Hello,

We fly cameras over stadiums and concerts. We own a four-winch rope system and need a new flying carrier for it, with a remote camera head underneath. Our old one swings when it brakes, and the operators lose the horizon. We would take ten a year.

Four 4 mm aramid ropes hold it. Each pulls up to 1.2 kN and breaks at 12 kN. Each holds a single-mode fibre, and two of these carry video and commands. Near the stadium's edge the plane of the ropes leans by up to 20°, and the carrier must stay upright. It brakes at up to 4 m/s². It works in rain.

The payload is 6.5 kg. Today's camera and lens weigh 5.2 kg: a 12 V box camera, 112 × 190 × 124 mm, with a 60 mm dovetail and B4 mount, and a wide zoom with a 90 mm barrel, on 15 mm rods, 60 mm apart and 85 mm below the lens axis. A small wireless microphone hangs under it. Flying mass, camera included, is at most 34 kg. With the camera level it may stand 1.8 m tall, to fit our truck.

The head must pan without end, roll 50° either way, and tilt from straight down to 45° up, all at 360°/s. The picture must stay steady. We need four hours on batteries that a rigger can swap by hand, and one button on the carrier that cuts every motor aboard.

It flies over people, so everything that hangs needs a second load path.

We aim at €30,000 each, without camera, lens and ropes. The builder is a special-machine firm with machining, sheet metal, welding and 3D printing in house, and regular suppliers for castings, plastics, composites, textiles, electronics and surface treatment.

Regards,
Head of Rigging

## Design

**What makes it swing**

Braking at 4 m/s² is the load case that shapes everything. If I hang the whole carrier below the ropes, about 28.6 kg sits some 0.5 m under the pivot, and holding it upright takes 28.6 × 4 × 0.5 = 57 Nm. That means big drives and big batteries. If the centre of mass lies within 5 mm of the pivot, the same braking asks for 0.6 Nm. So I balance: camera below, batteries above, pivot between.

The head and camera give about 7.9 kg·m below the pivot. An 8 kg battery pod at 0.85 m gives 6.8, and a 4.1 kg frame centred at 0.27 m gives 1.1. Uprights 85 mm shorter would save 0.14 kg of tube, but the pod would then need 1.0 kg more steel. At half its height the pod would need 16 kg, which breaks the 34 kg limit. The pod's top is 1,020 mm above the pivot and the microphone 691 mm below it, so the carrier is 1.71 m tall.

The masses will never come out exactly. The frame's clamps therefore slide on the uprights, set by engraved scales on one of them, and a slotted steel plate in the pod trims it sideways, by about 0.2 mm; the drives must hold the rest. I leave the centre of mass a few millimetres low, so that the frame never stands top-heavy on its pivot.

**Ropes to hub**

Ropes tied to the frame's corners would tip it with their plane. I bring them to a 60 mm hub. At each corner a knuckle swivels, and a rope anchor hinges on it, so each rope pulls straight. The pins are 8 mm shoulder screws in double shear: 12,000 / (2 × 50.3) = 119 MPa of shear even when the rope breaks. The bushes then see 12,000 / (2 × 7.5 × 8) = 100 MPa, against 140 allowed.

A knot or a hard clamp would weaken aramid. Instead the rope takes three and a half turns in a 60° V-groove on a drum. With friction of only 0.08, doubled by the wedge, the turns multiply the tail's hold by e^(2 × 0.08 × 22) = 34. A rubber-lined clamp holds the tail with about 400 N, so the end should hold some 13.5 kN. Hub, knuckles, drums and their cheek plates are 7075, black anodised.

An M8 king bolt and two M6 screws tie the hub to the pivot. Each could carry 34 kg alone. A slack 5 kN steel bond runs from two rope anchors to one upright, past hub, pivot and clamps.

The price of a small hub is soft yaw. Hovering with ropes at 30°, each pulls 167 N, 145 N of it level, and the stiffness is 4 × 145 × 0.03 = 17 Nm a radian. The pan motor's 5.5 Nm peak could twist the frame 18°. The controller must ramp pans, and a gyro on the camera cradle corrects the rest.

**The powered cardan**

A free gimbal would pass on bearing drag and cable pull, so both axes are driven. Belts beside the axes would need covers and tensioners. I put a 22 mm gearmotor in line at each end of each axis, in a square tube. A pair gives 5.2 Nm rated and 10.6 peak, against the 0.6 Nm of braking. The couplings are rated at 12.5 Nm. Each axis runs in two sealed 12 mm bearings and has an absolute encoder. Travel is ±25°, with stop pins just beyond.

The cross is one milled 6061 channel, 412 mm long, with two tube arms screwed to its sides. Milling the whole cross from one plate would turn most of it into chips. The channel also houses the motor board, behind a lid.

**Frame and pod**

A single mast would run through the cardan, so two uprights straddle it, 480 mm apart. They are 40 mm square tube with 2 mm walls. Carbon tube would be lighter, but the price rules it out, and braking stresses the aluminium by only about 5 MPa: 17 Nm / 3,670 mm³. Milled blocks inside the mitred corners take screws. Welding could pull the frame out of square, and it softens 6063-T6.

The pod's deck is laser-cut sheet, bolted to the top crossbar. Two 294 Wh packs snap onto docks: 588 Wh / 110 W = 5.3 h. Hood and bowl are vacuum-formed ASA; ten a year never pay for an injection mould. Four thumb screws free the hood.

**A head with one arm**

A fork on both sides of the camera is stiffer, but it adds a second arm and bearing and shuts off one side. I use one arm at each step: the pan bar runs back, the drop arm goes down behind the camera, and the yoke comes forward on its left.

Open channels would twist. A 3 mm lid closes the drop arm's section and makes it about 39 times stiffer in torsion. The arms stay hollow, which takes the cables out of the rain.

Gears bring backlash into the picture, so all three axes are direct drive, with frameless motors in turned housings. Tilt turns about 0.14 kg·m², so its 3.5 Nm peak gives 25 rad/s² and reaches 360°/s in a quarter of a second. Its rated 1.1 Nm holds the 9.3 kg cradle 12 mm out of balance. Pan and roll share a larger motor, 1.8 Nm rated and 5.5 peak. The camera slides along its dovetail to balance tilt and 6 mm either way across it for roll, with brass weights behind.

Roll ends at ±60°. Tilt runs 145° down and 50° up. By my layout this lens would meet the head base at 56°, so a removable stop backs the buffer, which the pin meets at 51°. The buffers are polyurethane, because the motors have no friction brakes: shorted windings slow an axis, but can't hold it.

**Wires and weather**

The head's cable runs inside the far upright, through a slip ring in the hollow pan shaft and on through the arms. The cardan's cable leaves the near upright and crosses the moving axis in a loose loop. Two of the ropes' fibres end in couplers on the uprights, and patch fibres go up to a multiplexer in the pod. The stop button sits on the outside of the bowl and drops the relay that feeds head and cardan. Left to coast, a swinging lens could hit a rigger, so each head motor's drive board carries a second relay, which closes as the power drops and brakes the motor by shorting its windings. A motor still turning at 360°/s puts about 1.1 × 6.3 = 7 V back on the rail, so these relays let go at 15 V.

Four sewn covers of coated cloth keep rain off the head. They are laser-cut flat and need no tool, where rigid shells would each need a form and clearance to swing.

**Building and servicing it**

The cross comes first, with near and far drives, then the hub and its shaft, then the anchors. The uprights are clamped on and the crossbars close the frame. The pod follows, and cables are pulled while the corners are open. Each head motor is built on the bench as a cartridge and bolted on by its back. Arms are wired before their lids go on. Camera, balancing and covers come last; the ropes are wound on site.

**Check against the brief**

- Upright with ropes leaning 20°: met for travel, 25°; how steadily the drives hold it is to be tested.
- Braking at 4 m/s²: met for cardan torque, 0.6 Nm against 5.2, once the carrier is trimmed to within 5 mm. If those 5 mm lie mostly sideways, weight and braking together ask for up to 1.5 Nm, and the roll motor's 5.5 Nm peak makes it 7.0, against 10.6 peak. The yoke arm carries a standing twist of about 15 Nm besides, and needs a load test.
- Rope ends, 1.2 kN working and 12 kN breaking: to be tested, for friction, tail hold and the pins' bending, and for the light the fibres lose where groove and clamp squeeze them.
- Payload 6.5 kg: to be proof-loaded.
- Mass 34 kg: an estimated 33.0 kg with today's camera, to be weighed. That leaves 1.0 kg for the catch ring and bonds below, whose weight is still to be worked out. With the full 6.5 kg it is missed even without them, at about 34.3 kg. At least 0.3 kg must come off, plus what ring and bonds weigh: the truck's last 90 mm of height can spare a little more steel in the pod, and the arms must give up the rest, as far as their stiffness allows.
- Height 1.8 m: met, 1.71 m.
- Pan endless, roll 50°, tilt straight down to 45° up: met, with ±60° of roll and 50° up.
- 360°/s: the drives are specified for it; to be tested.
- Steady picture: to be tested. Soft yaw is the weak spot, and the pan ramp that keeps the twist small must be worked out first.
- Four hours, swapped by hand: met by calculation, 5.3 h at an estimated 110 W, and 4.3 h once the packs have aged to 80%; the draw is to be measured.
- One stop button: met; it cuts head and cardan drives and the lens servos, which live on the head's supply, and the relays on the drive boards then brake the head. Until it stands, a swinging lens can still hit a rigger; the stopping time is to be measured.
- Rain: to be tested. With the lens well down and the head rolled, the camera cover's rear corners brush the pan arm's sleeve; they must be cut back until they clear it.
- Second load path: the bond gives one from ropes to frame; its catch is to be tested. Missed from the bottom crossbar down, because a bond would wind up on the pan axis. There the head hangs on single plates, bearing shoulders and rings of six screws. A steel catch ring, held under the frame by its own stiff hangers so that braking can't swing it, must run clear under the lip of a collar that rises from the pan bar round the motor, for only 5 mm lie between the two; from that collar slack bonds must lead past roll and tilt, which have end stops, to camera, lens and microphone. Their catch is to be worked out and drop-tested, and the rain covers recut round them.
- €30,000: not costed. Sawn tube, screwed joints, formed covers and sewn cloth serve it.
- Camera, lens and rod interfaces: met as drawn, with jaws for the 60 mm dovetail, a 90 mm lens support, 15 mm rods 60 mm apart and 85 mm below the lens axis, and a 12 V supply.

The model that follows still lacks the catch ring with its bonds and the rest of the weight saving. Both hold up release for any flight. The camera cover's rear corners are still to be cut back, too.

design.py (build123d, millimetres) builds the pieces and their assembly, and ends with product, the parts list, where each made piece names the folder of its shop programs. Its other words: bodies: what moves as one, the first standing still; joins: how the copies of a body hold; joints: a tree, each at 0 in the pose drawn; cables: drawn only; order: each copy with the way it comes from, and how far; show: about six seconds of the product at work; stands: false if it is held, hung or bolted down; mounted: what a wall, door or bench holds; part_of: the larger machine; carries: the load of its use; yearly: how many are made in a year; spec: the ratings, loads, sizes and flows of such a product; drives: what moves each axis; tools: tool points with their payload; harnesses: wires and cables with their ends, holds and runs, cut to length. Part 1 of 4:

FILE: design.py
"""Flying dolly of a four-rope stadium camera: rope hub, powered cardan, twin-tube frame, battery pod and three-axis head."""
import math
from collections import defaultdict, namedtuple
from contextlib import contextmanager
from functools import cache

from build123d import *


FLYING_HEIGHT = 693.7
HUB_LEAN, PAN_ANGLE, TILT_ANGLE = -10, 5, 16
ROPE_POSES = ((-45, 18, 27), (45, 12, 27), (135, 8, 30), (225, 10, 17))  # place on the hub, swivel, rise
CARDAN_RANGE, ROLL_RANGE, TILT_RANGE, LENS_UP, SWIVEL_RANGE, RISE_RANGE = 25, 60, 145, 50, 40, (-80, 100)

# ---- Shop sizes
PITCH = {2: 0.4, 2.5: 0.45, 3: 0.5, 4: 0.7, 5: 0.8, 6: 1, 8: 1.25}
CLEAR = {2: 2.4, 2.5: 2.7, 3: 3.4, 4: 4.5, 5: 5.5, 6: 6.6, 8: 9}
LEAD_IN, SLIP, PRESS, BEARING_FIT, JOURNAL_FIT, DOWEL_FIT = 0.5, 0.04, 0.03, 0.015, 0.005, 0.01  # the last three are N7, k5 and m6
PLAY, ROUGH_PLAY = 0.2, 0.5  # between machined faces, and where one is extruded, laser-cut or printed
STOP_PIN, STOP_HOLE, STOP_GROOVE, STOP_REACH, CARDAN_STOP_R, OVERTRAVEL = 5, 4.98, (5.6, 3.5), 3, 26, 1
HEAD_PIN, HEAD_PIN_HOLE, ROLL_STOP_R, TILT_STOP_R, ROLL_GROOVE, TILT_GROOVE, BUFFER_ARC, LENS_STOP_ARC = 12, 11.98, 34.5, 31, (12.6, 5), (12.6, 4), 18, 24
LID, BOARD, CUTTER_R = 1.5, 1.6, 5.5
CLOTH, SEAM, CUFF, PAD, CUSHION, ZIP, ZIP_TAPE = 1, 0.4, 4, 3.5, 10, 10, 1.5
ROLL_HEM, ROLL_CUFF, LENS_HEM = -553, -188, 331

# ---- Frame
TUBE, TUBE_WALL, TUBE_R = 40, 2, 2
HALF_SPAN, FOOT, CROWN = 240, -190, 745
CORNER_SIDE, CORNER_LEG, CORNER_BORE, CORNER_SCREWS = 35.6, 75, 20, (25, 60)
CORNER_FUNNEL, CORNER_HATCH, CAP_SCREW = 5, (30, 19), (21.5, 13)
CAP_WALL, CAP_LIP, REFLECTOR, FILM = 1.5, 8, (26, 36), 0.5
BAR_BOLTS, BAR_CABLE, BAR_CABLE_D, BAR_DRAINS, SLEEVE_D, SLEEVE_RIM = (-75, -45, 45, 75), 112, 22, (-145, 145), 10, 1.5
COUPLER_Z, COUPLER_WINDOW, COUPLER_SCREWS, COUPLER_LEAN, COUPLER = 351, (20, 56), (11, 33), 20, (8, 10, 24)
OUTLET_Z, OUTLET_SLOT, OUTLET_LEAN, LOOP_CABLE = 136, (26, 10), 35, 5
SCALES, SCALE_WIDTH, SCALE_STEP = {"Upper": (118, 80), "Middle": (43, 48), "Lower": (-112, 70)}, 17, 10
STRAP, WIDE_STRAP, NEAR_STRAPS, FAR_STRAP, WIDE_STRAP_Z = 22, 40, (105, 281, 407), 533, 249
CLAMP_HEIGHT, CLAMP_WIDTH, CLAMP_EAR, CLAMP_SCREWS, CLAMP_GAP, SADDLE, CLAMP_CAP = 82, 62, 18, (25.5, 32), 2, 12, 8

# ---- Cardan
BEAM_WIDTH, BEAM_DEPTH, BEAM_Y, BEAM_TOP, BEAM_SEAT, SIDE_BEAM, BEAM_END = 40, 30, 206, -43, -45, 126, 4
SIDE_SCREWS, BEAM_SCREW_Y, BEAM_SCREW_Z, VENT, DRAIN, DRAIN_AT = (5, 15), 186, -57, 20, 10, 140
CHANNEL, CHANNEL_TOP, BEAM_LID_SCREWS, BEAM_BLOCK, BEAM_BLOCK_GRIP = 28, -50, (36, 104, 172), 26, 6
TENON, TENON_SCREWS, TENON_LEAD, END_SPIGOT, LEAD_BORE, ENCODER_LEAD = 19, (13.5, 7.5), -5, 26, 6.5, 60
POST_WIDTH, POST, POST_X, POST_Y, FOOT_SCREW = 38, 14, 20, 206, 7
RISER, RISER_WALL, RISER_X, RISER_Y, PINCH = 18, 4, 118, 122, (6, 11)
MOTOR_TUBE, MOTOR_TUBE_R, MOTOR_TUBE_LENGTH, TUBE_PLUG, TUBE_LEAD = 28, 3, 76, 2, 68.5
COUPLING_D, COUPLING, COUPLING_GAP, COUPLING_HUB, COUPLING_SCREW = 34, 35, 12, 11, (-10.5, 4)
GEARMOTOR_D, GEARMOTOR, GEARMOTOR_PILOT, GEARMOTOR_SCREW_R, GEARMOTOR_SHAFT = 22, 64, 12, 8.7, (6, 28)
CARDAN_BEARING, COLLAR_D, STUB_D, FLAT = (12, 28, 8, 17.1), 16, 8, 0.5  # bearing 6001
THREAD_END, STUB_END = 22, 68  # from a post's shoulder face
PIN_STUB_END, ENCODER_SCREW, ENCODER_GAP, ENCODER = 53, (12, -22), 10, 10
LEAD_HOLES, LEAD_HOLE, LEAD_D, SEAL_SQUEEZE, GROMMET_Y = (96, -96, 145), 9, 3, 1, -150
CARDAN_BOARD, CARDAN_BOARD_SCREW, CARDAN_BOARD_GAP = (26, 150), 54, 7

# ---- Rope hub and anchors
BLOCK, BLOCK_TOP, RED_D, RED = 36, 20, 44, 19
KING_BORE, HUB_SCREW_R, BLOCK_SPLIT, STOP_LUG, WASHER = 8.1, 13, 1, (10, 12), 1.6
HUB_FLANGE_D, HUB_FLANGE, HUB_FLANGE_SCREWS, NUT_NOTCH = 58, 8, (25.5, 21), 16  # screws: radius, and angle from each axis
HUB_SIDE, HUB_CORNER, HUB_GROOVE, HUB_HEIGHT, HUB_RIB, HUB_LUG = 60, 4, (16, 34), 40, 14, (7, 17)
SWIVEL_R, KNUCKLE, EYE_R = 30, 20, 9
PIN_D, PIN, PIN_HEAD, PIN_STUD = 8, 30, (13, 5.5), (6, 11)  # shoulder screw ISO 7379
BUSH_D, BUSH, BUSH_FLANGE = 10, 7.5, (15, 1)  # wrapped flange bush ISO 3547
RING_AT, RING_D, DRUM_D, DRUM_BORE, DRUM_SPIGOT, DRUM, CHEEK, DRUM_SCREW_R = (100, 37), 78, 73, 52, 55, 20, 4, 31.5
DRUM_SCREWS, TAIL_MOUNT, RIM_HOLE, CHEEK_HOLES, CHEEK_HOLE_Y, CHEEK_HOLE = (45, 135, 225, 315), (45, 75), 3.4, (22, 36, 50, 64), 1.5, 7
TAIL_AT, TAIL_BLOCK, TAIL_PLATE, TAIL_SCREWS, TAIL_GROOVE, LINER_D, LINER = (146, 70), (24, 20), 6, (7, 6.2), 6.4, 7, (-12, 30)
ROPE_D, ROPE_WRAP = 4, 1260
ROPE_PITCH, VEE_ROOT_D, VEE_ROOT, VEE_ANGLE, VEE_CHAMFER = 4.5, 69, 1.6, 60, 2.2  # the groove under the rope's turns

# ---- Pod
POD_DRAFT, SHELL, BOWL_NOTCH = 6.5, 2, 47
HOOD_R, HOOD_Z, HOOD_SHOULDER, HOOD_HEIGHT, HOOD_BLEND = 186, 765.5, 232, 255, 36
BOWL_R, BOWL_Z, BOWL_SHOULDER, BOWL_DEPTH, BOWL_BLEND, POD_FLAT_R = 179, 769, 98, 120, 42, 60
DECK_R, DECK = 175, 5
RIM_BLOCK, RIM_SCREWS, RIM_TAP, HOOD_BLOCKS, BOWL_BLOCKS = (34, 20, 14), (20, 29), 12, (30, 150, 210, 330), (42, 138, 222, 318)
TOWER_X, TOWER_WIDTH, TOWER, TOWER_SHEET, TOWER_BEND, TOWER_FLANGE, TOWER_SCREW = 40, 120, 172, 4, 5, 30, (21, 45)
DOCK, DOCK_SCREWS, DOCK_GRIP, BATTERY, BATTERY_Z = (90, 130, 14), (32, 40), 6, (95, 153, 78), 95
MUX, MUX_SCREWS, MUX_Z, MUX_FLANGE, MUX_GAP = (90, 110, 40), (35, 61), 84, 2.5, 2
SHELF, SWITCH_Y, SWITCH_PANEL, TRIM_SIZE, TRIM, TRIM_COUNT = (96, 210), 90, 2, (90, 124), 6, 1
STOP_BUTTON_D, STOP_BUTTON, STOP_BUTTON_AT, STOP_LEAD_HOLE = 16, 20, (66, 740), (46, 84)
POWER_BOARD, POWER_SCREWS, POWER_AT = (92, 72), (42, 32), (-62, 100)
SENSOR_BOARD, SENSOR_SCREWS, SENSOR_AT, SPACER = (62, 54), (27, 23), (60, -100), 5

MOUNT, TUB, TUB_R, TUB_BLEND, TUB_DRAFT, TUB_SCREWS = 6, (184, 264, 65.5), 36, 20, 3, (-80, 0, 80)
PAN_PLATE, PILLAR_D, PILLAR_AT, TUB_WALL = 6, 18, (42, 44), 1.7  # forming thins the 3 mm sheet of the tub
PAN_Z, ROLL_Z, ROLL_BACK, TILT_AHEAD, TILT_LEFT = -250, -545, 234, 55, 132
Motor = namedtuple("Motor", "od stator stack heads rotor cup")
BIG, SMALL = Motor(100, 85, 23, 6, 50, 45), Motor(84, 69, 18, 5, 43, 39)
MOTOR_PILOT, MOTOR_PILOT_D, MOTOR_FLOOR, STACK_Z, SHIELD, SHIELD_SPIGOT, NOSE, RIM = 4.5, 66, 5, 12, 6, 3, 11, 4
FRONT_BEARING, REAR_BEARING = (40, 52, 7, 43.6), (25, 37, 7, 28.8)  # bearings 6808 and 6805
SHAFT_BORE, SHAFT_TAIL, ROTOR_BORE, SHAFT_PILOT_D, FLANGE_SCREW_R, SHIELD_SINK = 17, -6.2, 32, 22, 15.5, 3.2
CODE_RING, CODE_TRACK_R, CHIP_HEIGHT = (20, 34, 2), 13.5, 0.9  # its two tracks pass 0.4 from the reading chip
DRIVE_BOARD_D, DRIVE_BOARD_HOLE, DRIVE_GAP, DRIVE_SCREW_R, DRIVE_SCREWS, PHASE_R, PHASE_PITCH = 62, 18, 3, 27, (45, 180, 315), 28, 4.2
SLIP_RING_D, SLIP_FLANGE_D, SLIP_SCREW_R, SLIP_END, SLIP_ROTOR, BRIDGE_Z, BRIDGE_R, BRIDGE_TURN = 16, 30, 11.5, 17, (10, 9), -19.5, 40, 30
ARM, ARM_WALL, ARM_THROAT, ARM_JOINT_Z, TAPER_START, TILT_FLATS = 52, 6, 22, (6, 18), 60, 70
Knee = namedtuple("Knee", "width screws throat")  # where a bar meets its arm
PAN_KNEE, YOKE_KNEE = Knee(ARM, 37, ARM_THROAT), Knee(36, 24, 12)
ARM_LID, LID_PITCH, YOKE_LID_PITCH = 3, 32, 16  # the lids close the arms against twist; no screw has more than 180 N to hold by friction
BAR_DEPTH, BAR_FLOOR, HUB_FLOOR, HUB_FLOOR_END, ARM_DEPTH, ARM_FLOOR, ARM_GRIP, ARM_OVER = 24, 3, 8, 39, 28, 4, 10, 6

# ---- Cradle, from the tilt axis: x across, y along the lens, z up
PLATE, CAGE_X, CRADLE_Y, CRADLE_Z, RAIL, RAIL_PITCH = 8, 84, (-150, 105), (-60, 82), 20, 12
BED_Y, BED_SCREWS, TIE_Y, TIE_SCREWS = (-120, 62), (-62, -10, 45), (-66, -26), (-56, -36)
LENS_X, LENS_Z, CAMERA, CAMERA_REAR = 20, 10, (112, 190, 124), -148
DOVETAIL, JAW, JAW_SCREW, JAW_Y, SIDE_TRAVEL = (60, 6, 8), (46, 7, 30), 36, (-90, 0), 12  # 60 mm camera dovetail with 45 degree flanks
LENS_D, LENS_LENGTH, LENS_HOOD, PAYLOAD_Y = 90, 245, (140, 130, 48), 30
ROD_D, ROD_SPACING, ROD_DROP, ROD_Y, ROD_CLAMP, SUPPORT_Y, SUPPORT = 15, 60, 85, (30, 180), 16, 164, 12  # 15 mm lightweight rod standard
WEIGHT, WEIGHT_Y, WEIGHT_Z, WEIGHT_SCREW, WEIGHT_GRIP = (72, 57, 16), -112, (45, -23), 18, 9
MIC_AT, MIC_POST_D, MIC_POST, MIC_D, MIC_Y = (36, -20), 16, 43, 42, (-38, 42)
MIC_THREAD, MIC_STUD, MIC_RELIEF = 6, 7.8, (4.6, 1.6)
ROD_WALL, ROD_CLAMP_SCREWS, CRADLE_BOARD = 13.5, 24, Pos(-52, 34, PLATE)

# ---- Electrics
BUS_VOLTS, TIE_MOUNT, FIBRE_PLUG, PLUG_EXIT = 28.8, (12.5, 3.2), 46, (18, 0, 13)
PEG, DRIVE_PEGS, CARDAN_PEG = 3, ((0, -24.5), (3, 22)), (-5, 69.5)  # for the snap pegs of Micro-Fit 3.0 sockets
BUS_PINS, CARDAN_PINS, OUTLET_PINS = ("+28V", "+28V", "GND", "GND", "CANH", "CANL"), ("+28V", "GND", "CANH", "CANL"), ("+12V", "GND", "CANH", "CANL")

UP, DOWN, RIGHT, LEFT, AHEAD, BACK = (0, 0, 1), (0, 0, -1), (1, 0, 0), (-1, 0, 0), (0, 1, 0), (0, -1, 0)
STANDING, HANGING = (Align.CENTER, Align.CENTER, Align.MIN), (Align.CENTER, Align.CENTER, Align.MAX)
SIX, SIX_BETWEEN, FOUR, FAR = range(0, 360, 60), range(30, 360, 60), range(0, 360, 90), 1000
DECK_Z, BED_X = CROWN + TUBE / 2, SMALL.cup + NOSE + PLATE - TILT_LEFT
BEAM_BOTTOM, BEAM_WALL, SIDE_BEAM_Z = BEAM_TOP - BEAM_DEPTH, (BEAM_WIDTH - CHANNEL) / 2, BEAM_SEAT - BEAM_DEPTH / 2
POST_FOOT, RISER_FOOT = POST_X + (POST - BEAM_WIDTH) / 2, RISER_X + (RISER - BEAM_WIDTH) / 2  # along a side beam
DROP_REACH, YOKE_REACH = PAN_Z - BIG.cup - NOSE - ROLL_Z, ROLL_BACK - BIG.cup - NOSE + TILT_AHEAD
POD_SLOPE, TUB_SLOPE = math.tan(math.radians(POD_DRAFT)), math.tan(math.radians(TUB_DRAFT))
PILLAR, MOUNT_INSET = FOOT - TUBE / 2 - MOUNT - PAN_Z - PAN_PLATE, TUB_WALL + TUB_SLOPE * MOUNT
CABLE_NOTCH = BAR_CABLE_D + 6  # it clears the grommet's lip
KNUCKLE_WIDTH, KNUCKLE_HEIGHT = DRUM - 2 * BUSH_FLANGE[1], HUB_GROOVE[1] - HUB_GROOVE[0] - 2 * BUSH_FLANGE[1] - PLAY


# ---- Places and features

def datum(origin, x, z):
    return Location(Plane(origin, x_dir=x, z_dir=z))


def facing(way, points):
    """Places on a face that looks this way."""
    return [Location(Plane(p, z_dir=way)) for p in points]


def circle(radius, angles, z, centre=(0, 0)):
    return [(centre[0] + radius * math.cos(math.radians(a)), centre[1] + radius * math.sin(math.radians(a)), z) for a in angles]


def corners(x, y, z):
    return [(i * x, j * y, z) for i in (-1, 1) for j in (-1, 1)]


def lifted(places, by):
    return [p * Pos(0, 0, by) for p in places]


def hole(places, d, depth):
    with Locations(*places):
        Cylinder(d / 2, depth, align=HANGING, mode=Mode.SUBTRACT)


def tap(places, d, depth):
    """A blind tapped hole, drilled three pitches deeper."""
    hole(places, d, depth)
    hole(places, round(d - PITCH[d], 2 if d < 3 else 1), depth + 3 * PITCH[d])


def seat(places, d, depth, lead_in=LEAD_IN):
    """A bore with a lead-in."""
    hole(places, d, depth)
    with Locations(*places):
        Cone(d / 2 - lead_in, d / 2 + lead_in, 2 * lead_in, align=HANGING, mode=Mode.SUBTRACT)


def block(xs, ys, zs, mode=Mode.ADD):
    with Locations((sum(xs) / 2, sum(ys) / 2, sum(zs) / 2)):
        Box(abs(xs[1] - xs[0]), abs(ys[1] - ys[0]), abs(zs[1] - zs[0]), mode=mode)


def slab(xs, ys, zs, radius, mode=Mode.ADD):
    """A pad or pocket with rounded corners."""
    with BuildSketch(Plane.XY.offset(zs[0]), mode=Mode.PRIVATE) as outline:
        with Locations((sum(xs) / 2, sum(ys) / 2)):
            RectangleRounded(xs[1] - xs[0], ys[1] - ys[0], radius)
    extrude(outline.sketch, zs[1] - zs[0], mode=mode)


def disc(d, z0, z1, mode=Mode.ADD):
    with Locations((0, 0, (z0 + z1) / 2)):
        Cylinder(d / 2, abs(z1 - z0), mode=mode)


def turned(*points):
    """A revolve about Z through (diameter, z); a third number chamfers that corner."""
    outline = []
    for k, (d, z, *edge) in enumerate(points):
        here = Vector(d / 2, z)
        beside = [Vector(p[0] / 2, p[1]) for p in (points[k - 1], points[(k + 1) % len(points)])]
        outline += [here + (p - here).normalized() * edge[0] for p in beside] if edge else [here]
    with BuildSketch(Plane.XZ, mode=Mode.PRIVATE) as half:
        Polygon(*[(p.X, p.Y) for p in outline], align=None)
    revolve(half.sketch, Axis.Z)


def stop_groove(face, radius, middle, travel, size=STOP_GROOVE):
    """A pin of the next link runs in it. Its ends, or the buffers in them, lie just past the controller's range, and save the wires when the joint is turned by hand"""
    with BuildSketch(face, mode=Mode.PRIVATE) as groove:
        with BuildLine(mode=Mode.PRIVATE):
            path = CenterArc((0, 0), radius, middle - travel - OVERTRAVEL, 2 * (travel + OVERTRAVEL))
        SlotArc(path, size[0])
    extrude(groove.sketch, size[1], both=True, mode=Mode.SUBTRACT)


def both(size):
    return (-size / 2, size / 2)


# ---- Hole patterns that two pieces and their screws share
CORNER_TAPS = [p for s in (1, -1) for a in CORNER_SCREWS for p in facing((0, 0, s), [(a, 0, s * CORNER_SIDE / 2), (0, a, s * CORNER_SIDE / 2)])]
CORNER_FACE = datum((0, 0, 0), UP, (-1, -1, 0))
CAP_TAPS = [CORNER_FACE * Pos(s * CAP_SCREW[1], s * CAP_SCREW[0]) for s in (-1, 1)]
COUPLER_SEAT = Pos(0, 20, -6) * Rot(90 - COUPLER_LEAN, 0, 0)
OUTLET_BORE = Rot(90 - OUTLET_LEAN, 0, 0)
COUPLER_FACE, OUTLET_FACE = datum((0, TUBE / 2, COUPLER_Z), LEFT, AHEAD), datum((-TUBE / 2, 0, OUTLET_Z), BACK, LEFT)
ENCODER_TAPS = facing(UP, [(s * ENCODER_SCREW[0], ENCODER_SCREW[1], POST) for s in (-1, 1)])
PINCH_TAPS = [p for s in (-1, 1) for p in facing((s, 0, 0), [(s * POST_WIDTH / 2, y, PINCH[1]) for y in both(2 * PINCH[0])])]
X_POSTS = [datum((s * POST_X, 0, 0), (0, s, 0), (s, 0, 0)) for s in (1, -1)]
Y_POSTS = [datum((0, s * POST_Y, 0), (s, 0, 0), (0, -s, 0)) for s in (-1, 1)]
X_RISERS = [datum((s * RISER_X, 0, 0), (0, s, 0), (s, 0, 0)) for s in (1, -1)]
Y_RISERS = [datum((0, s * RISER_Y, 0), (s, 0, 0), (0, -s, 0)) for s in (-1, 1)]
SIDE_BEAMS = [datum((s * BEAM_WIDTH / 2, 0, SIDE_BEAM_Z), (0, s, 0), (s, 0, 0)) for s in (1, -1)]
TENON_HEADS = facing(UP, corners(*TENON_SCREWS, TENON))
SIDE_BEAM_SCREWS = [p for s in (-1, 1) for p in facing((s, 0, 0), [(s * BEAM_WIDTH / 2, 0, z) for z in SIDE_SCREWS])]
SIDE_BEAM_LEAD = datum((0, BEAM_DEPTH / 2, ENCODER_LEAD), RIGHT, AHEAD)
BEAM_BLOCK_SCREWS = [p for s in (-1, 1) for p in facing((s, 0, 0), [(s * BEAM_WIDTH / 2, BEAM_SCREW_Z, POST_Y - BEAM_SCREW_Y)])]
BEAM_LID_TAPS = facing(DOWN, [p for y in BEAM_LID_SCREWS for p in corners((BEAM_WIDTH + CHANNEL) / 4, y, BEAM_BOTTOM)])
CARDAN_BOARD_TAPS = facing(DOWN, [(0, y, CHANNEL_TOP) for y in both(2 * CARDAN_BOARD_SCREW)])
GROMMET_SEAT = datum((-BEAM_WIDTH / 2, GROMMET_Y, SIDE_BEAM_Z), AHEAD, LEFT)
BEAM_LEADS = facing(UP, [(0, y, BEAM_TOP) for y in LEAD_HOLES])
MOTOR_LEAD = datum((0, -MOTOR_TUBE / 2, TUBE_LEAD), RIGHT, BACK)
COUPLING_SCREWS = facing(AHEAD, [(*COUPLING_SCREW, z) for z in (COUPLING_HUB / 2, COUPLING - COUPLING_HUB / 2)])
CAP_STOPS = [p for s in (-1, 1) for p in facing((s, 0, 0), [(s * BLOCK / 2, 0, -CARDAN_STOP_R)])]
BUSH_SEATS = [p for s in (1, -1) for p in facing((0, 0, s), [(0, 0, s * KNUCKLE_HEIGHT / 2)]) + facing((0, s, 0), [(KNUCKLE, s * KNUCKLE_WIDTH / 2, 0)])]
SWIVEL_PLACES = [a for a, _, _ in ROPE_POSES]
FLANGE_SCREWS = facing(DOWN, circle(HUB_FLANGE_SCREWS[0], [a + b for a in FOUR for b in both(2 * HUB_FLANGE_SCREWS[1])], 0))
LUG_SCREWS = [Rot(0, 0, a) * datum((HUB_SIDE / 2, 0, sum(HUB_GROOVE) / 2), AHEAD, RIGHT) for a in FOUR]
TAIL_BOLTS = [Pos(*TAIL_AT) * p for p in facing(DOWN, corners(*TAIL_SCREWS, -TAIL_PLATE))]
TOWER_FEET = [(TOWER_X + TOWER_SHEET + TOWER_SCREW[0], y, TOWER_SHEET) for y in both(2 * TOWER_SCREW[1])]
TOWER_HEADS = [(TOWER_X - TOWER_SCREW[0], y, TOWER) for y in both(2 * TOWER_SCREW[1])]
DOCK_FACE, MUX_FACE = datum((TOWER_X + TOWER_SHEET, 0, BATTERY_Z), AHEAD, RIGHT), datum((TOWER_X, 0, MUX_Z), BACK, LEFT)
RIM_SAG = 0.15  # a flat block meets the round shell at its edges
HOOD_SEATS = [Rot(0, 0, a) * datum((HOOD_R - SHELL - RIM_SAG - POD_SLOPE * (DECK_Z + DECK - HOOD_Z), 0, DECK), RIGHT, BACK) for a in HOOD_BLOCKS]
BOWL_SEATS = [Rot(0, 0, a) * datum((BOWL_R - SHELL - RIM_SAG - POD_SLOPE * (BOWL_Z - DECK_Z), 0, 0), RIGHT, AHEAD) for a in BOWL_BLOCKS]
RIM_FACE = Location(Plane((-POD_SLOPE * RIM_TAP, RIM_TAP, 0), z_dir=(1, POD_SLOPE, 0)))
RIM_HEADS = facing(AHEAD, [(-x, RIM_BLOCK[1], 0) for x in RIM_SCREWS])
STOP_BUTTON_SEAT = Rot(0, 0, STOP_BUTTON_AT[0]) * datum((BOWL_R - POD_SLOPE * (BOWL_Z - STOP_BUTTON_AT[1]), 0, STOP_BUTTON_AT[1]), AHEAD, (1, 0, -POD_SLOPE))
TUB_TAPS = [p for s in (-1, 1) for p in facing((s, 0, 0), [(s * (TUB[0] / 2 - MOUNT_INSET), y, MOUNT / 2) for y in TUB_SCREWS])]
ROLL_STOP, TILT_STOP = facing(DOWN, [(0, ROLL_STOP_R, 0), (0, TILT_STOP_R, 0)])
LENS_STOP = Pos(0, 0, SMALL.cup + SHIELD + TILT_GROOVE[1] / 2) * Rot(0, 0, LENS_UP + OVERTRAVEL + BUFFER_ARC)
LENS_STOP_SCREW = Pos(*circle(TILT_STOP_R, [LENS_STOP_ARC], TILT_GROOVE[1] / 2))
WEIGHT_TAPS = [(WEIGHT_Y + y, z, PLATE) for z in WEIGHT_Z for y in both(2 * WEIGHT_SCREW)]
CRADLE_SCREWS = [(y, CRADLE_Z[0] + PLATE / 2, PLATE) for y in BED_SCREWS] + [(y, CRADLE_Z[1] - PLATE / 2, PLATE) for y in TIE_SCREWS]


def foot_taps(thickness):
    return facing(BACK, [(x, BEAM_SEAT, thickness / 2) for x in both(2 * FOOT_SCREW)])


def foot_bolts(*zs):
    """Up through a side beam."""
    return facing(BACK, [(x, -BEAM_DEPTH / 2, z) for z in zs for x in both(2 * FOOT_SCREW)])


def hub_screws(z):
    return circle(HUB_SCREW_R, (90, 270), z)


def half_width(y, length, knee):
    """Bars and arms taper to their knee."""
    return (ARM - (ARM - knee.width) * max(0, y - TAPER_START) / (length - TAPER_START)) / 2


def lid_rows(first, last, z, pitch, length, knee):
    steps = math.ceil((last - first) / pitch)
    ys = [first + (last - first) * k / steps for k in range(steps + 1)]
    return [(x, y, z) for y in ys for x in both(2 * half_width(y, length, knee) - ARM_WALL)]


def bar_lid_taps(length, knee):
    return facing(UP, [(0, (ARM_WALL - ARM) / 2, BAR_DEPTH), *lid_rows(0, length - 20, BAR_DEPTH, YOKE_LID_PITCH if knee is YOKE_KNEE else LID_PITCH, length, knee)])


def arm_lid_taps(motor, reach, knee):
    ring = circle(39, range(170, 380, 20), -ARM_DEPTH) if motor is BIG else circle(motor.od / 2 - RIM, (40, 140, 220, 270, 320), -ARM_DEPTH)
    return facing(DOWN, ring + lid_rows(motor.od / 2 + 6, reach - 30, -ARM_DEPTH, LID_PITCH, reach + ARM_OVER, knee))


def arm_joint(reach, knee, heights, z):
    return facing(DOWN, [(x, reach - h, z) for x in both(knee.screws) for h in heights])


# ---- Frame

def mitred_tube(z0, z1):
    """Square tube along Z, mitred at both ends, with the mitres' tips cut off, and the holes for the corner screws."""
    slab(both(TUBE), both(TUBE), (z0, z1), TUBE_R)
    block(both(TUBE - 2 * TUBE_WALL), both(TUBE - 2 * TUBE_WALL), (z0, z1), Mode.SUBTRACT)
    with BuildSketch(Plane.YZ, mode=Mode.PRIVATE) as side:
        Polygon((0, z0), (TUBE, z0 + TUBE), (TUBE, z1 - TUBE), (0, z1), (-TUBE, z1 - TUBE), (-TUBE, z0 + TUBE), align=None)
    extrude(side.sketch, TUBE, both=True, mode=Mode.INTERSECT)
    hole(facing(RIGHT, [(TUBE / 2, 0, z) for a in CORNER_SCREWS for z in (z0 + a, z1 - a)]), CLEAR[5], TUBE)


def make_upright():
    with BuildPart() as part:
        mitred_tube(FOOT, CROWN)
        with BuildSketch(Plane(COUPLER_FACE)):
            RectangleRounded(COUPLER_WINDOW[0] + 0.6, COUPLER_WINDOW[1] + 0.6, 3.5)
        with BuildSketch(Plane(OUTLET_FACE)):
            SlotOverall(*OUTLET_SLOT, rotation=90)
        extrude(amount=-TUBE_WALL, mode=Mode.SUBTRACT)
        hole([COUPLER_FACE * Pos(p) for p in corners(*COUPLER_SCREWS, 0)], 2, TUBE_WALL)
    return part.part


def make_crossbar():
    with BuildPart() as part:
        mitred_tube(-HALF_SPAN, HALF_SPAN)
        hole(facing(BACK, [(0, -TUBE / 2, z) for z in BAR_BOLTS + BAR_DRAINS]), CLEAR[6], TUBE_WALL)
        hole(facing(AHEAD, [(0, TUBE / 2, z) for z in BAR_BOLTS]), SLEEVE_D + PLAY, TUBE_WALL)
        hole(facing(BACK, [(0, -TUBE / 2, z) for z in both(2 * BAR_CABLE)]), BAR_CABLE_D, TUBE_WALL)
    return part.part


def make_corner_block():
    """Sits inside two tubes. Cables are pulled straight through one bore, out of the hatch and into the other; the hatch's floor takes the edge off the bend"""
    half = CORNER_SIDE / 2
    with BuildPart() as part:
        with BuildSketch():
            Polygon((half, -half), (CORNER_LEG, -half), (CORNER_LEG, half), (half, half), (half, CORNER_LEG), (-half, CORNER_LEG), (-half, half), align=None)
            chamfer([v for v in vertices() if max(v.X, v.Y) > CORNER_LEG - 1], 1.5)
            with Locations((half + 3.7, half + 3.7)):
                Circle(CUTTER_R, mode=Mode.SUBTRACT)
        extrude(amount=half, both=True)
        seat(facing(RIGHT, [(CORNER_LEG, 0, 0)]) + facing(AHEAD, [(0, CORNER_LEG, 0)]), CORNER_BORE, CORNER_LEG + half, CORNER_FUNNEL)
        with BuildSketch(Plane(CORNER_FACE)):
            RectangleRounded(CORNER_BORE + 2, CORNER_HATCH[0], CUTTER_R)
        extrude(amount=-CORNER_HATCH[1], mode=Mode.SUBTRACT)
        hole(CORNER_TAPS, 5, 10)
        tap(CAP_TAPS, 3, 6)
    return part.part


def make_corner_cap():
    half, out, knee = TUBE / 2, TUBE / 2 + CAP_WALL, TUBE / 2 - CAP_WALL * math.tan(math.radians(22.5))
    with BuildPart() as part:
        with BuildSketch():
            Polygon((half, -half), (-half, half), (-half, half + CAP_LIP), (-out, half + CAP_LIP), (-out, knee), (knee, -out), (half + CAP_LIP, -out), (half + CAP_LIP, -half), align=None)
        extrude(amount=half, both=True)
        hole(lifted(CAP_TAPS, CAP_WALL), CLEAR[3], CAP_WALL)
    return part.part


def make_reflector():
    with BuildPart() as part:
        slab(both(REFLECTOR[0]), both(REFLECTOR[1]), (0, FILM), 1)
    return part.part


def make_crush_sleeve():
    length = TUBE - TUBE_WALL
    with BuildPart() as part:
        turned((CLEAR[6], -length), (SLEEVE_D, -length, LEAD_IN), (SLEEVE_D, 0), (13, 0), (13, SLEEVE_RIM), (CLEAR[6], SLEEVE_RIM))
    return part.part


def scale_strip(length):
    """The clamps are set against these ticks to balance the dolly."""
    with BuildPart() as part:
        slab(both(SCALE_WIDTH), (0, length), (0, FILM), 0.5)
        with Locations((0, length / 2, FILM)), GridLocations(0, SCALE_STEP, 1, (length - 4) // SCALE_STEP):
            Box(7, 0.3, 0.3, align=HANGING, mode=Mode.SUBTRACT)
    return part.part


def make_upper_scale():
    return scale_strip(SCALES["Upper"][1])


def make_middle_scale():
    return scale_strip(SCALES["Middle"][1])


def make_lower_scale():
    return scale_strip(SCALES["Lower"][1])


def make_coupler_holder():
    wide, long = COUPLER_WINDOW
    with BuildPart() as part:
        slab(both(30), both(76), (0, 2), 3)
        slab(both(wide), both(long), (-16, 0), 3.5)
        slab(both(wide - 3), (1.5 - long / 2, long / 2 - 9), (-14.5, 2), 2, Mode.SUBTRACT)
        with Locations(COUPLER_SEAT):
            Box(COUPLER[0] + 0.3, COUPLER[1] + 0.3, COUPLER[2] + 4, mode=Mode.SUBTRACT)
        hole(corners(*COUPLER_SCREWS, 2), CLEAR[2], 2)
    return part.part


def slot_spigot():
    with BuildSketch(mode=Mode.PRIVATE) as outline:
        SlotOverall(*(size - ROUGH_PLAY for size in OUTLET_SLOT), rotation=90)
    extrude(outline.sketch, -TUBE_WALL)


def make_slot_plug():
    """The uprights are alike; this shuts the far one's unused slot"""
    with BuildPart() as part:
        slab(both(15), both(32), (0, 1), 4)
        slot_spigot()
    return part.part


def make_cable_outlet():
    with BuildPart() as part:
        slab(both(15), (-16, 16), (0, 3), 4)
        with Locations(OUTLET_BORE):
            Cylinder(5.5, 30)
        split(bisect_by=Plane.XY)
        slot_spigot()
        hole(lifted([OUTLET_BORE], 20), LOOP_CABLE, 40)
    return part.part


def clamp_half(back):
    """An I-shaped back with four ears that reach along the tube's sides; z runs out from the tube's middle."""
    with BuildSketch(Plane.XY.offset(CLAMP_GAP / 2), mode=Mode.PRIVATE) as outline:
        RectangleRounded(CLAMP_WIDTH, CLAMP_HEIGHT, 2)
        with GridLocations(TUBE + 16, 0, 2, 1):
            RectangleRounded(20, CLAMP_HEIGHT - 2 * CLAMP_EAR, CUTTER_R, mode=Mode.SUBTRACT)
    extrude(outline.sketch, TUBE / 2 + back - CLAMP_GAP / 2)
    block(both(TUBE + ROUGH_PLAY), both(CLAMP_HEIGHT), (0, TUBE / 2), Mode.SUBTRACT)


def make_clamp_saddle():
    with BuildPart() as part:
        clamp_half(SADDLE)
        tap(facing(DOWN, corners(*CLAMP_SCREWS, CLAMP_GAP / 2)), 5, 14)
        seat([(0, 0, TUBE / 2 + SADDLE)], CARDAN_BEARING[0], SADDLE)
        seat([(0, -CARDAN_STOP_R, TUBE / 2 + SADDLE)], STOP_HOLE, SADDLE)
        hole(facing(RIGHT, [(TUBE / 2, 0, (TUBE + SADDLE) / 2)]), 5, TUBE / 2)
    return part.part


def make_clamp_cap():
    with BuildPart() as part:
        clamp_half(CLAMP_CAP)
        block(both(SCALE_WIDTH + 2), both(CLAMP_HEIGHT), (0, TUBE / 2 + 2 * FILM), Mode.SUBTRACT)  # it slides over the scales, and grips the tube beside them
        hole(corners(*CLAMP_SCREWS, TUBE / 2 + CLAMP_CAP), CLEAR[5], TUBE)
    return part.part


# ---- Cardan

def journal(start, stub_end):
    """From a collar outward: bearing journal, relief, M12 x 1 for the locknut, and the stub for encoder and coupling."""
    d, _, wide, _ = CARDAN_BEARING
    steps = [(COLLAR_D, POST - wide), (d + JOURNAL_FIT, POST - wide), (d + JOURNAL_FIT, POST - 1), (10.4, POST - 1), (10.4, POST + 1), (d, POST + 1), (d, THREAD_END, 0.8), (STUB_D - 0.02, THREAD_END), (STUB_D - 0.02, stub_end, LEAD_IN), (0, stub_end)]
    return [(d, start + z, *edge) for d, z, *edge in steps]


def make_pivot_pin():
    """Its origin lies in the bearing post's outer face."""
    d, shoulder = CARDAN_BEARING[0], POST_Y + SADDLE + TUBE / 2 - HALF_SPAN
    end = shoulder - SADDLE + 1
    with BuildPart() as part:
        turned((0, end), (d + PRESS, end, LEAD_IN), (d + PRESS, shoulder), (COLLAR_D, shoulder), *journal(0, PIN_STUB_END))
        block((d / 2 - FLAT, d), both(d), (end, shoulder - 2), Mode.SUBTRACT)
        block((STUB_D / 2 - FLAT, d), both(d), (PIN_STUB_END - 14, PIN_STUB_END), Mode.SUBTRACT)
    return part.part


def make_cardan_shaft():
    end, half = POST_X + STUB_END, journal(POST_X, STUB_END)
    with BuildPart() as part:
        turned(*[(d, -z, *edge) for d, z, *edge in half[::-1]], *half)
        for s in (-1, 1):
            block((STUB_D / 2 - FLAT, STUB_D), both(STUB_D), (s * (end - 14), s * end), Mode.SUBTRACT)
        hole(facing(RIGHT, [(COLLAR_D / 2, 0, 0)]), CLEAR[8], COLLAR_D)  # the king bolt passes clear
    return part.part


def make_long_beam():
    """A channel, open below, that houses the cardan board. Posts and risers stand in seats across its back."""
    with BuildPart() as part:
        block(both(BEAM_WIDTH), both(2 * BEAM_Y), (BEAM_BOTTOM, BEAM_TOP))
        block(both(CHANNEL), both(2 * BEAM_Y), (BEAM_BOTTOM, CHANNEL_TOP), Mode.SUBTRACT)
        fillet(edges().filter_by(Axis.Z), 1)
        for s in (-1, 1):
            for ys in ((RISER_Y - RISER - 0.1, RISER_Y + 0.1), (POST_Y - POST, BEAM_Y)):
                block(both(BEAM_WIDTH), [s * y for y in ys], (BEAM_SEAT, BEAM_TOP), Mode.SUBTRACT)
        feet = [p * t for p in Y_POSTS for t in foot_taps(POST)] + [p * t for p in Y_RISERS for t in foot_taps(RISER)]
        hole(lifted(feet, BEAM_SEAT - CHANNEL_TOP), CLEAR[5], BEAM_SEAT - CHANNEL_TOP)
        hole([*BEAM_LEADS, GROMMET_SEAT], LEAD_HOLE, BEAM_TOP - CHANNEL_TOP)
        hole(CARDAN_BOARD_TAPS, 3, BEAM_TOP - CHANNEL_TOP)
        hole([p * t for p in SIDE_BEAMS for t in lifted(TENON_HEADS, -TENON)], 4, BEAM_WALL)
        hole([p * Pos(0, TENON_LEAD) for p in SIDE_BEAMS], LEAD_BORE, BEAM_WALL)
        hole([p * t for p in Y_POSTS for t in BEAM_BLOCK_SCREWS], CLEAR[4], BEAM_WALL)
        tap(BEAM_LID_TAPS, 3, 6)
    return part.part


def make_beam_block():
    """In its bearing post's coordinates. It shuts the channel's end, ties its walls together and takes the pull of the post's screws."""
    top = CHANNEL_TOP - BEAM_BLOCK_GRIP
    with BuildPart() as part:
        slab(both(CHANNEL - PLAY), (BEAM_BOTTOM + PLAY, CHANNEL_TOP), (0, BEAM_BLOCK), 1)
        screws = lifted(foot_taps(POST), BEAM_SEAT - BEAM_BOTTOM)
        hole(screws, CLEAR[5], BEAM_DEPTH)
        hole(screws, 9, top - BEAM_BOTTOM)
        tap(lifted(BEAM_BLOCK_SCREWS, -BEAM_WALL - PLAY / 2), 4, 12)
    return part.part


def make_side_beam():
    with BuildPart() as part:
        slab(both(BEAM_WIDTH), both(BEAM_DEPTH), (0, SIDE_BEAM), TUBE_R)
        block(both(BEAM_WIDTH - 2 * TUBE_WALL), both(BEAM_DEPTH - 2 * TUBE_WALL), (0, SIDE_BEAM), Mode.SUBTRACT)
        hole(SIDE_BEAM_SCREWS, CLEAR[4], TUBE_WALL)
        hole(foot_bolts(POST_FOOT, RISER_FOOT), CLEAR[5], BEAM_DEPTH)
        hole([SIDE_BEAM_LEAD], LEAD_HOLE, TUBE_WALL)
    return part.part


def beam_spigot(z0, z1):
    """It fills a side beam, so that the bolts through both don't crush the tube."""
    slab(*(both(size - 2 * (TUBE_WALL + PLAY)) for size in (BEAM_WIDTH, BEAM_DEPTH)), (z0, z1), 1)


def make_beam_tenon():
    """Screwed to the long beam's wall; the side beam slides over it and is screwed to it from both sides."""
    with BuildPart() as part:
        beam_spigot(0, TENON)
        hole(TENON_HEADS, CLEAR[4], TENON)
        hole([(0, TENON_LEAD, TENON)], LEAD_BORE, TENON)
        hole(foot_bolts(POST_FOOT), CLEAR[5], BEAM_DEPTH)
        tap(lifted(SIDE_BEAM_SCREWS, -TUBE_WALL - PLAY), 4, 13)
    return part.part


def make_beam_end():
    face = SIDE_BEAM + BEAM_END
    with BuildPart() as part:
        beam_spigot(SIDE_BEAM - END_SPIGOT, SIDE_BEAM)
        slab(both(BEAM_WIDTH), both(BEAM_DEPTH), (SIDE_BEAM, face), TUBE_R)
        hole([(0, 0, face)], LEAD_BORE, END_SPIGOT + BEAM_END)
        hole([(0, 0, face)], LEAD_HOLE, BEAM_END)
        hole(foot_bolts(RISER_FOOT), CLEAR[5], BEAM_DEPTH)
    return part.part


def make_beam_lid():
    with BuildPart() as part:
        slab(both(BEAM_WIDTH), both(2 * BEAM_Y), (0, LID), 2)
        hole([(p.position.X, p.position.Y, LID) for p in BEAM_LID_TAPS], 3.2, LID)
        hole([(0, y, LID) for y in both(2 * DRAIN_AT)], DRAIN, LID)
        hole([(0, 0, LID)], VENT, LID)
    return part.part


def make_cardan_board():
    with BuildPart() as part:
        slab(both(CARDAN_BOARD[0]), both(CARDAN_BOARD[1]), (0, BOARD), 1)
        hole([(0, y, BOARD) for y in both(2 * CARDAN_BOARD_SCREW)], 3.2, BOARD)
        hole([(*CARDAN_PEG, BOARD)], PEG, BOARD)
    return part.part


def make_bearing_post():
    with BuildPart() as part:
        disc(POST_WIDTH, 0, POST)
        block(both(POST_WIDTH), (BEAM_SEAT, 0), (0, POST))
        seat([(0, 0, POST)], CARDAN_BEARING[1] + SLIP / 2, CARDAN_BEARING[2])  # H7: the outer ring slips in
        disc(24, 0, POST, Mode.SUBTRACT)
        stop_groove(Plane.XY, CARDAN_STOP_R, -90, CARDAN_RANGE)
        tap(foot_taps(POST), 5, 11)
        tap(ENCODER_TAPS, 3, 7)
    return part.part


def make_riser():
    with BuildPart() as part:
        with BuildSketch():
            Polygon((-POST_WIDTH / 2, BEAM_SEAT), (POST_WIDTH / 2, BEAM_SEAT), (POST_WIDTH / 2, POST_WIDTH / 2), (-POST_WIDTH / 2, POST_WIDTH / 2), align=None)
            chamfer(vertices().group_by(Axis.Y)[-1], 4)
            with Locations((0, -23)):
                SlotOverall(26, 8, mode=Mode.SUBTRACT)
        extrude(amount=RISER)
        slab(both(MOTOR_TUBE + ROUGH_PLAY), both(MOTOR_TUBE + ROUGH_PLAY), (RISER_WALL, RISER), MOTOR_TUBE_R + PLAY, Mode.SUBTRACT)
        seat([(0, 0, RISER_WALL)], GEARMOTOR_PILOT, RISER_WALL)
        hole(circle(GEARMOTOR_SCREW_R, SIX, RISER_WALL), CLEAR[2.5], RISER_WALL)
        hole(PINCH_TAPS, 4, 6)
        tap(foot_taps(RISER), 5, 11)
    return part.part


def make_motor_tube():
    inside = MOTOR_TUBE - 2 * TUBE_WALL
    with BuildPart() as part:
        slab(both(MOTOR_TUBE), both(MOTOR_TUBE), (0, MOTOR_TUBE_LENGTH), MOTOR_TUBE_R)
        slab(both(inside), both(inside), (0, MOTOR_TUBE_LENGTH), MOTOR_TUBE_R - TUBE_WALL, Mode.SUBTRACT)
        hole([MOTOR_LEAD], LEAD_HOLE, TUBE_WALL)
    return part.part


def make_tube_plug():
    inside = MOTOR_TUBE - 2 * TUBE_WALL - ROUGH_PLAY
    with BuildPart() as part:
        slab(both(MOTOR_TUBE), both(MOTOR_TUBE), (0, TUBE_PLUG), MOTOR_TUBE_R)
        slab(both(inside), both(inside), (-3, 0), 1.5)
        chamfer(edges().group_by(Axis.Z)[0] + edges().group_by(Axis.Z)[-1], LEAD_IN)
        slab(both(inside - 4), both(inside - 4), (-3, 0), 1, Mode.SUBTRACT)
    return part.part


def block_half(z0, z1):
    """Block and cap clamp the cardan shaft. The king bolt and two screws draw them to the hub, and each of the three could carry the dolly alone"""
    slab(both(BLOCK), both(BLOCK), (z0, z1), 2)
    hole(facing(RIGHT, [(BLOCK / 2, 0, 0)]), COLLAR_D, BLOCK)
    hole([(0, 0, z1)], KING_BORE, z1 - z0)
    hole(hub_screws(z1), CLEAR[6], z1 - z0)


def make_centre_block():
    with BuildPart() as part:
        block_half(BLOCK_SPLIT / 2, BLOCK_TOP)
        hole([(HUB_SCREW_R, 0, BLOCK_TOP)], 4, 8)
    return part.part


def make_centre_cap():
    """Its lugs carry the stop pins of the first cardan axis"""
    long, wide = STOP_LUG
    with BuildPart() as part:
        block_half(-BLOCK / 2, -BLOCK_SPLIT / 2)
        for s in (-1, 1):
            slab(sorted((s * BLOCK / 2, s * (BLOCK / 2 - long))), both(wide), (-CARDAN_STOP_R - wide / 2, -BLOCK / 2), 2)
        seat(CAP_STOPS, STOP_HOLE, long)
    return part.part


def make_red_collar():
    with BuildPart() as part:
        turned((KING_BORE, 0), (RED_D, 0, 1), (RED_D, RED, 1), (KING_BORE, RED))
        hole([(HUB_SCREW_R, 0, RED)], 4.1, RED)
        hole(hub_screws(RED), CLEAR[6], RED)
    return part.part


def make_hub_flange():
    """The rope hub stands on it. Its notches clear the nuts of the swivel pins."""
    with BuildPart() as part:
        disc(HUB_FLANGE_D, 0, HUB_FLANGE)
        hole(circle(SWIVEL_R, SWIVEL_PLACES, HUB_FLANGE), NUT_NOTCH, HUB_FLANGE)
        disc(KING_BORE, 0, HUB_FLANGE, Mode.SUBTRACT)
        hole([(HUB_SCREW_R, 0, HUB_FLANGE)], 4.1, HUB_FLANGE)
        hole(hub_screws(HUB_FLANGE), 6, HUB_FLANGE)
        hole(FLANGE_SCREWS, CLEAR[3], HUB_FLANGE)
    return part.part


def hub_plate(z0, z1):
    with BuildSketch(Plane.XY.offset(z0), mode=Mode.PRIVATE) as outline:
        Rectangle(HUB_SIDE, HUB_SIDE)
        chamfer(outline.vertices(), HUB_CORNER)
    extrude(outline.sketch, z1 - z0)


def make_hub():
    """A square plate with crossed ribs. With the cap on them, each corner is a clevis for one knuckle."""
    (low, high), span = HUB_GROOVE, HUB_SIDE - 2 * HUB_LUG[0] - PLAY
    with BuildPart() as part:
        hub_plate(HUB_FLANGE, low)
        with BuildSketch(Plane.XY.offset(low)):
            Rectangle(span, HUB_RIB)
            Rectangle(HUB_RIB, span)
            fillet([v for v in vertices() if max(abs(v.X), abs(v.Y)) < HUB_RIB], CUTTER_R)
        extrude(amount=high - low)
        disc(KING_BORE, HUB_FLANGE, high, Mode.SUBTRACT)
        pins = circle(SWIVEL_R, SWIVEL_PLACES, HUB_HEIGHT)
        hole(pins, PIN_D, PIN - WASHER)
        hole(pins, CLEAR[PIN_STUD[0]], HUB_HEIGHT)
        hole(FLANGE_SCREWS, 3, low)
        tap(lifted(LUG_SCREWS, (span - HUB_SIDE) / 2), 6, 12)
        hole(facing(DOWN, hub_screws(HUB_FLANGE)), CLEAR[6], 3)  # room for the tips of the flange's screws
    return part.part

def make_hub_cap():
    """Four lugs reach down over the ends of the hub's ribs, and are bolted to them."""
    (thick, long), seat_z = HUB_LUG, HUB_GROOVE[1]
    with BuildPart() as part:
        hub_plate(seat_z, HUB_HEIGHT)
        with BuildSketch(Plane.XY.offset(seat_z)), PolarLocations((HUB_SIDE - thick) / 2, 4):
            Rectangle(thick, HUB_RIB)
        extrude(amount=-long)
        disc(KING_BORE, seat_z, HUB_HEIGHT, Mode.SUBTRACT)
        hole(circle(SWIVEL_R, SWIVEL_PLACES, HUB_HEIGHT), PIN_D, HUB_HEIGHT - seat_z)
        hole(LUG_SCREWS, CLEAR[6], thick)
    return part.part


def make_knuckle():
    with BuildPart() as part:
        block((-EYE_R, KNUCKLE + EYE_R), both(KNUCKLE_WIDTH), both(KNUCKLE_HEIGHT))
        chamfer(edges().filter_by(Axis.Z), 1)
        seat(BUSH_SEATS, BUSH_D, KNUCKLE_WIDTH)
    return part.part


def make_anchor_cheek():
    ring_x = RING_AT[0]
    with BuildPart() as part:
        with BuildSketch():
            Circle(EYE_R)
            Polygon((0, -EYE_R), (ring_x, -EYE_R), (ring_x + 20, 6), (ring_x, 2 * EYE_R), (0, EYE_R), align=None)
            with Locations(RING_AT):
                Circle(RING_D / 2)
                Circle(DRUM_SPIGOT / 2, mode=Mode.SUBTRACT)
            with Locations(*[(x, CHEEK_HOLE_Y) for x in CHEEK_HOLES]):
                Circle(CHEEK_HOLE / 2, mode=Mode.SUBTRACT)
        extrude(amount=CHEEK)
        hole([(0, 0, CHEEK)], PIN_D, CHEEK)
        hole(circle(DRUM_SCREW_R, range(15, 360, 30), CHEEK, RING_AT), RIM_HOLE, CHEEK)
    return part.part


def drum_blank():
    half, end, pilot = DRUM / 2, DRUM / 2 + CHEEK - PLAY, DRUM_SPIGOT - 2 * PLAY
    turned((DRUM_BORE, -end), (pilot, -end, 0.3), (pilot, -half), (DRUM_D, -half, VEE_CHAMFER), (DRUM_D, half, VEE_CHAMFER), (pilot, half), (pilot, end, 0.3), (DRUM_BORE, end))


def make_anchor_drum():
    """Three and a half turns of rope wedge in its helical V-groove, which takes nearly all of the pull by friction."""
    root, out = VEE_ROOT_D / 2, DRUM_D / 2 + PLAY
    mouth = VEE_ROOT / 2 + (out - root) * math.tan(math.radians(VEE_ANGLE / 2))
    with BuildPart() as part:
        drum_blank()
        with BuildSketch(Plane.XZ, mode=Mode.PRIVATE) as vee:
            Polygon((root, -VEE_ROOT / 2), (out, -mouth), (out, mouth), (root, VEE_ROOT / 2), align=None)
        with BuildLine(mode=Mode.PRIVATE):
            path = Helix(ROPE_PITCH, ROPE_PITCH, root)
        turn = sweep(vee.sketch, path, is_frenet=True, mode=Mode.PRIVATE)
        for k in range(-3, 3):
            add(Pos(0, 0, k * ROPE_PITCH) * turn, mode=Mode.SUBTRACT)
        hole(circle(DRUM_SCREW_R, DRUM_SCREWS + TAIL_MOUNT[1:], DRUM / 2), 3, DRUM)
    return part.part


def tail_groove():
    with Locations(TAIL_AT):
        Box(TAIL_BLOCK[0] + TAIL_GROOVE, TAIL_GROOVE, TAIL_GROOVE, mode=Mode.SUBTRACT)


def make_tail_clamp():
    """In the anchor's coordinates: a grooved block that stands free of the ring, on a tongue that is screwed to the outside of one cheek."""
    (x, y), (long, high), (first, last) = TAIL_AT, TAIL_BLOCK, TAIL_MOUNT
    rear, front = x - long / 2, x + long / 2
    tongue = [p[:2] for p in circle(RING_D / 2 - 1, [last + 10], 0, RING_AT) + circle(DRUM_SPIGOT / 2 + 1, [last + 10, first - 10], 0, RING_AT)]
    with BuildPart() as part:
        with BuildSketch():
            Polygon(*tongue, (rear, y - high / 2), (front, y - high / 2), (front, y + high / 2), (rear, y + high / 2), (rear, y - high / 4), align=None)
            fillet(vertices(), 3)
        extrude(amount=-TAIL_PLATE)
        tail_groove()
        hole(TAIL_BOLTS + facing(UP, circle(DRUM_SCREW_R, TAIL_MOUNT, 0, RING_AT)), CLEAR[3], TAIL_PLATE)
    return part.part


def make_tail_cap():
    """Bolted home, it squeezes the liner's wall by a fifth: that holds about 400 N all round the rope, and spares its fibre."""
    with BuildPart() as part:
        with BuildSketch(), Locations(TAIL_AT):
            RectangleRounded(*TAIL_BLOCK, 3)
        extrude(amount=TAIL_PLATE)
        tail_groove()
        hole(TAIL_BOLTS, CLEAR[3], 2 * TAIL_PLATE)
    return part.part


# ---- Pod

def dome(radius, shoulder, height, blend, inset=0, skirt=0, mode=Mode.ADD):
    """A drafted drum with a blended shoulder and a low crown, on its rim at z = 0."""
    with BuildSketch(Plane.XZ, mode=Mode.PRIVATE) as half:
        Polygon((0, -skirt), (radius - inset + POD_SLOPE * skirt, -skirt), (radius - inset - POD_SLOPE * (shoulder - inset), shoulder - inset), (POD_FLAT_R, height - inset), (0, height - inset), align=None)
        fillet(half.vertices().sort_by(Axis.X)[-2], blend - inset)
        fillet(half.vertices().sort_by(Axis.X)[2], 200 - inset)
    revolve(half.sketch, Axis.Z, mode=mode)


def make_hood():
    with BuildPart() as part:
        dome(HOOD_R, HOOD_SHOULDER, HOOD_HEIGHT, HOOD_BLEND)
        dome(HOOD_R, HOOD_SHOULDER, HOOD_HEIGHT, HOOD_BLEND, SHELL, 1, Mode.SUBTRACT)
        hole(lifted([Pos(0, 0, DECK_Z - HOOD_Z) * p * RIM_FACE for p in HOOD_SEATS], 4), 5.2, 6)
    return part.part


def make_bowl():
    """Drawn crown up; it hangs the other way round."""
    with BuildPart() as part:
        dome(BOWL_R, BOWL_SHOULDER, BOWL_DEPTH, BOWL_BLEND)
        dome(BOWL_R, BOWL_SHOULDER, BOWL_DEPTH, BOWL_BLEND, SHELL, 1, Mode.SUBTRACT)
        block(both(BOWL_NOTCH), both(3 * BOWL_R), (0, BOWL_Z - DECK_Z + TUBE + 1), Mode.SUBTRACT)
        hole(lifted([Rot(180, 0, 0) * Pos(0, 0, DECK_Z - BOWL_Z) * p * RIM_FACE for p in BOWL_SEATS], 4), 5.2, 6)
        hole([Rot(180, 0, 0) * Pos(0, 0, -BOWL_Z) * STOP_BUTTON_SEAT * Pos(0, 0, 1)], STOP_BUTTON_D + ROUGH_PLAY, 6)
        hole([(0, 0, BOWL_DEPTH)], 5.2, SHELL)  # drain
    return part.part


def make_deck():
    with BuildPart() as part:
        disc(2 * DECK_R, 0, DECK)
        hole([(0, y, DECK) for y in BAR_BOLTS], CLEAR[6], DECK)
        hole([(0, y, DECK) for y in both(2 * BAR_CABLE)], CABLE_NOTCH, DECK)
        hole([(*STOP_LEAD_HOLE, DECK)], LEAD_HOLE, DECK)
        for s in (-1, 1):
            slab(sorted((s * 88, s * 150)), both(90), (0, DECK), 12, Mode.SUBTRACT)
        rim = [(p * h).position for p in HOOD_SEATS + BOWL_SEATS for h in RIM_HEADS]
        hole([(p.X, p.Y, DECK) for p in rim] + corners(*TOWER_FEET[1][:2], DECK), 4, DECK)
        hole([Pos(*at) * Pos(p) for at, screws in ((POWER_AT, POWER_SCREWS), (SENSOR_AT, SENSOR_SCREWS)) for p in corners(*screws, DECK)], 3, DECK)
    return part.part


def make_rim_block():
    long, high, wide = RIM_BLOCK
    with BuildPart() as part:
        with BuildSketch():
            Polygon((-long, 0), (0, 0), (-POD_SLOPE * high, high), (-long, high), align=None)
        extrude(amount=wide / 2, both=True)
        hole(RIM_HEADS, CLEAR[4], high)
        tap([RIM_FACE], 4, 10)
    return part.part


def make_dock_plate():
    inner, outer, t = TOWER_X, TOWER_X + TOWER_SHEET, TOWER_SHEET
    with BuildPart() as part:
        with BuildSketch(Plane.XZ):
            Polygon((inner, 0), (outer + TOWER_FLANGE, 0), (outer + TOWER_FLANGE, t), (outer, t), (outer, TOWER), (inner - TOWER_FLANGE, TOWER), (inner - TOWER_FLANGE, TOWER - t), (inner, TOWER - t), align=None)
            for points, radius in ((((outer, t), (inner, TOWER - t)), TOWER_BEND), (((inner, 0), (outer, TOWER)), TOWER_BEND + t)):
                fillet([vertices().sort_by_distance(p)[0] for p in points], radius)
        extrude(amount=TOWER_WIDTH / 2, both=True)
        hole(TOWER_FEET, CLEAR[4], t)
        hole(TOWER_HEADS, 4, t)
        hole([DOCK_FACE * Pos(p) for p in corners(*DOCK_SCREWS, 0)], 4, t)
        hole([MUX_FACE * Pos(p) for p in corners(*MUX_SCREWS, 0)], 3, t)
    return part.part


def make_shelf():
    with BuildPart() as part:
        slab(both(SHELF[0]), both(SHELF[1]), (0, DECK), 12)
        with Locations(*corners(*TOWER_HEADS[1][:2], DECK)):
            CounterSinkHole(CLEAR[4] / 2, 4.5, counter_sink_angle=90)
        hole([(0, 0, DECK)], CLEAR[8], DECK)
        block(both(19.2), (SWITCH_Y - 6.45, SWITCH_Y + 6.45), (0, DECK), Mode.SUBTRACT)
        slab(both(28), (SWITCH_Y - 10, SWITCH_Y + 10), (0, DECK - SWITCH_PANEL), CUTTER_R, Mode.SUBTRACT)  # thin enough for the rocker switch's snap arms
    return part.part


def make_trim_weight():
    """Its slot lets it be shifted until the frame hangs plumb. One more plate, on a longer bolt, balances 0.9 kg more camera."""
    with BuildPart() as part:
        with BuildSketch():
            RectangleRounded(*TRIM_SIZE, 12)
            SlotOverall(36, 10, rotation=90, mode=Mode.SUBTRACT)
        extrude(amount=TRIM)
    return part.part


def plain_board(size, screws):
    with BuildPart() as part:
        slab(both(size[0]), both(size[1]), (0, BOARD), 2)
        hole(corners(*screws, BOARD), 3.2, BOARD)
    return part.part


def make_power_board():
    return plain_board(POWER_BOARD, POWER_SCREWS)


def make_sensor_board():
    return plain_board(SENSOR_BOARD, SENSOR_SCREWS)


# ---- Head base

def make_mount_plate():
    with BuildPart() as part:
        slab(both(TUB[0] - 2 * MOUNT_INSET), both(TUB[1] - 2 * MOUNT_INSET), (0, MOUNT), TUB_R - TUB_WALL)
        hole([(0, y, MOUNT) for y in BAR_BOLTS] + corners(*PILLAR_AT, MOUNT), CLEAR[6], MOUNT)
        slab(both(CABLE_NOTCH), (BAR_CABLE - CABLE_NOTCH / 2, TUB[1]), (0, MOUNT), 12, Mode.SUBTRACT)
        tap(TUB_TAPS, 3, 7)
    return part.part


def make_pillar():
    with BuildPart() as part:
        turned((6 - PITCH[6], 0), (PILLAR_D, 0, LEAD_IN), (PILLAR_D, PILLAR, LEAD_IN), (6 - PITCH[6], PILLAR))
        hole(facing(DOWN, [(0, 0, 0)]) + facing(UP, [(0, 0, PILLAR)]), 6, 12)
    return part.part
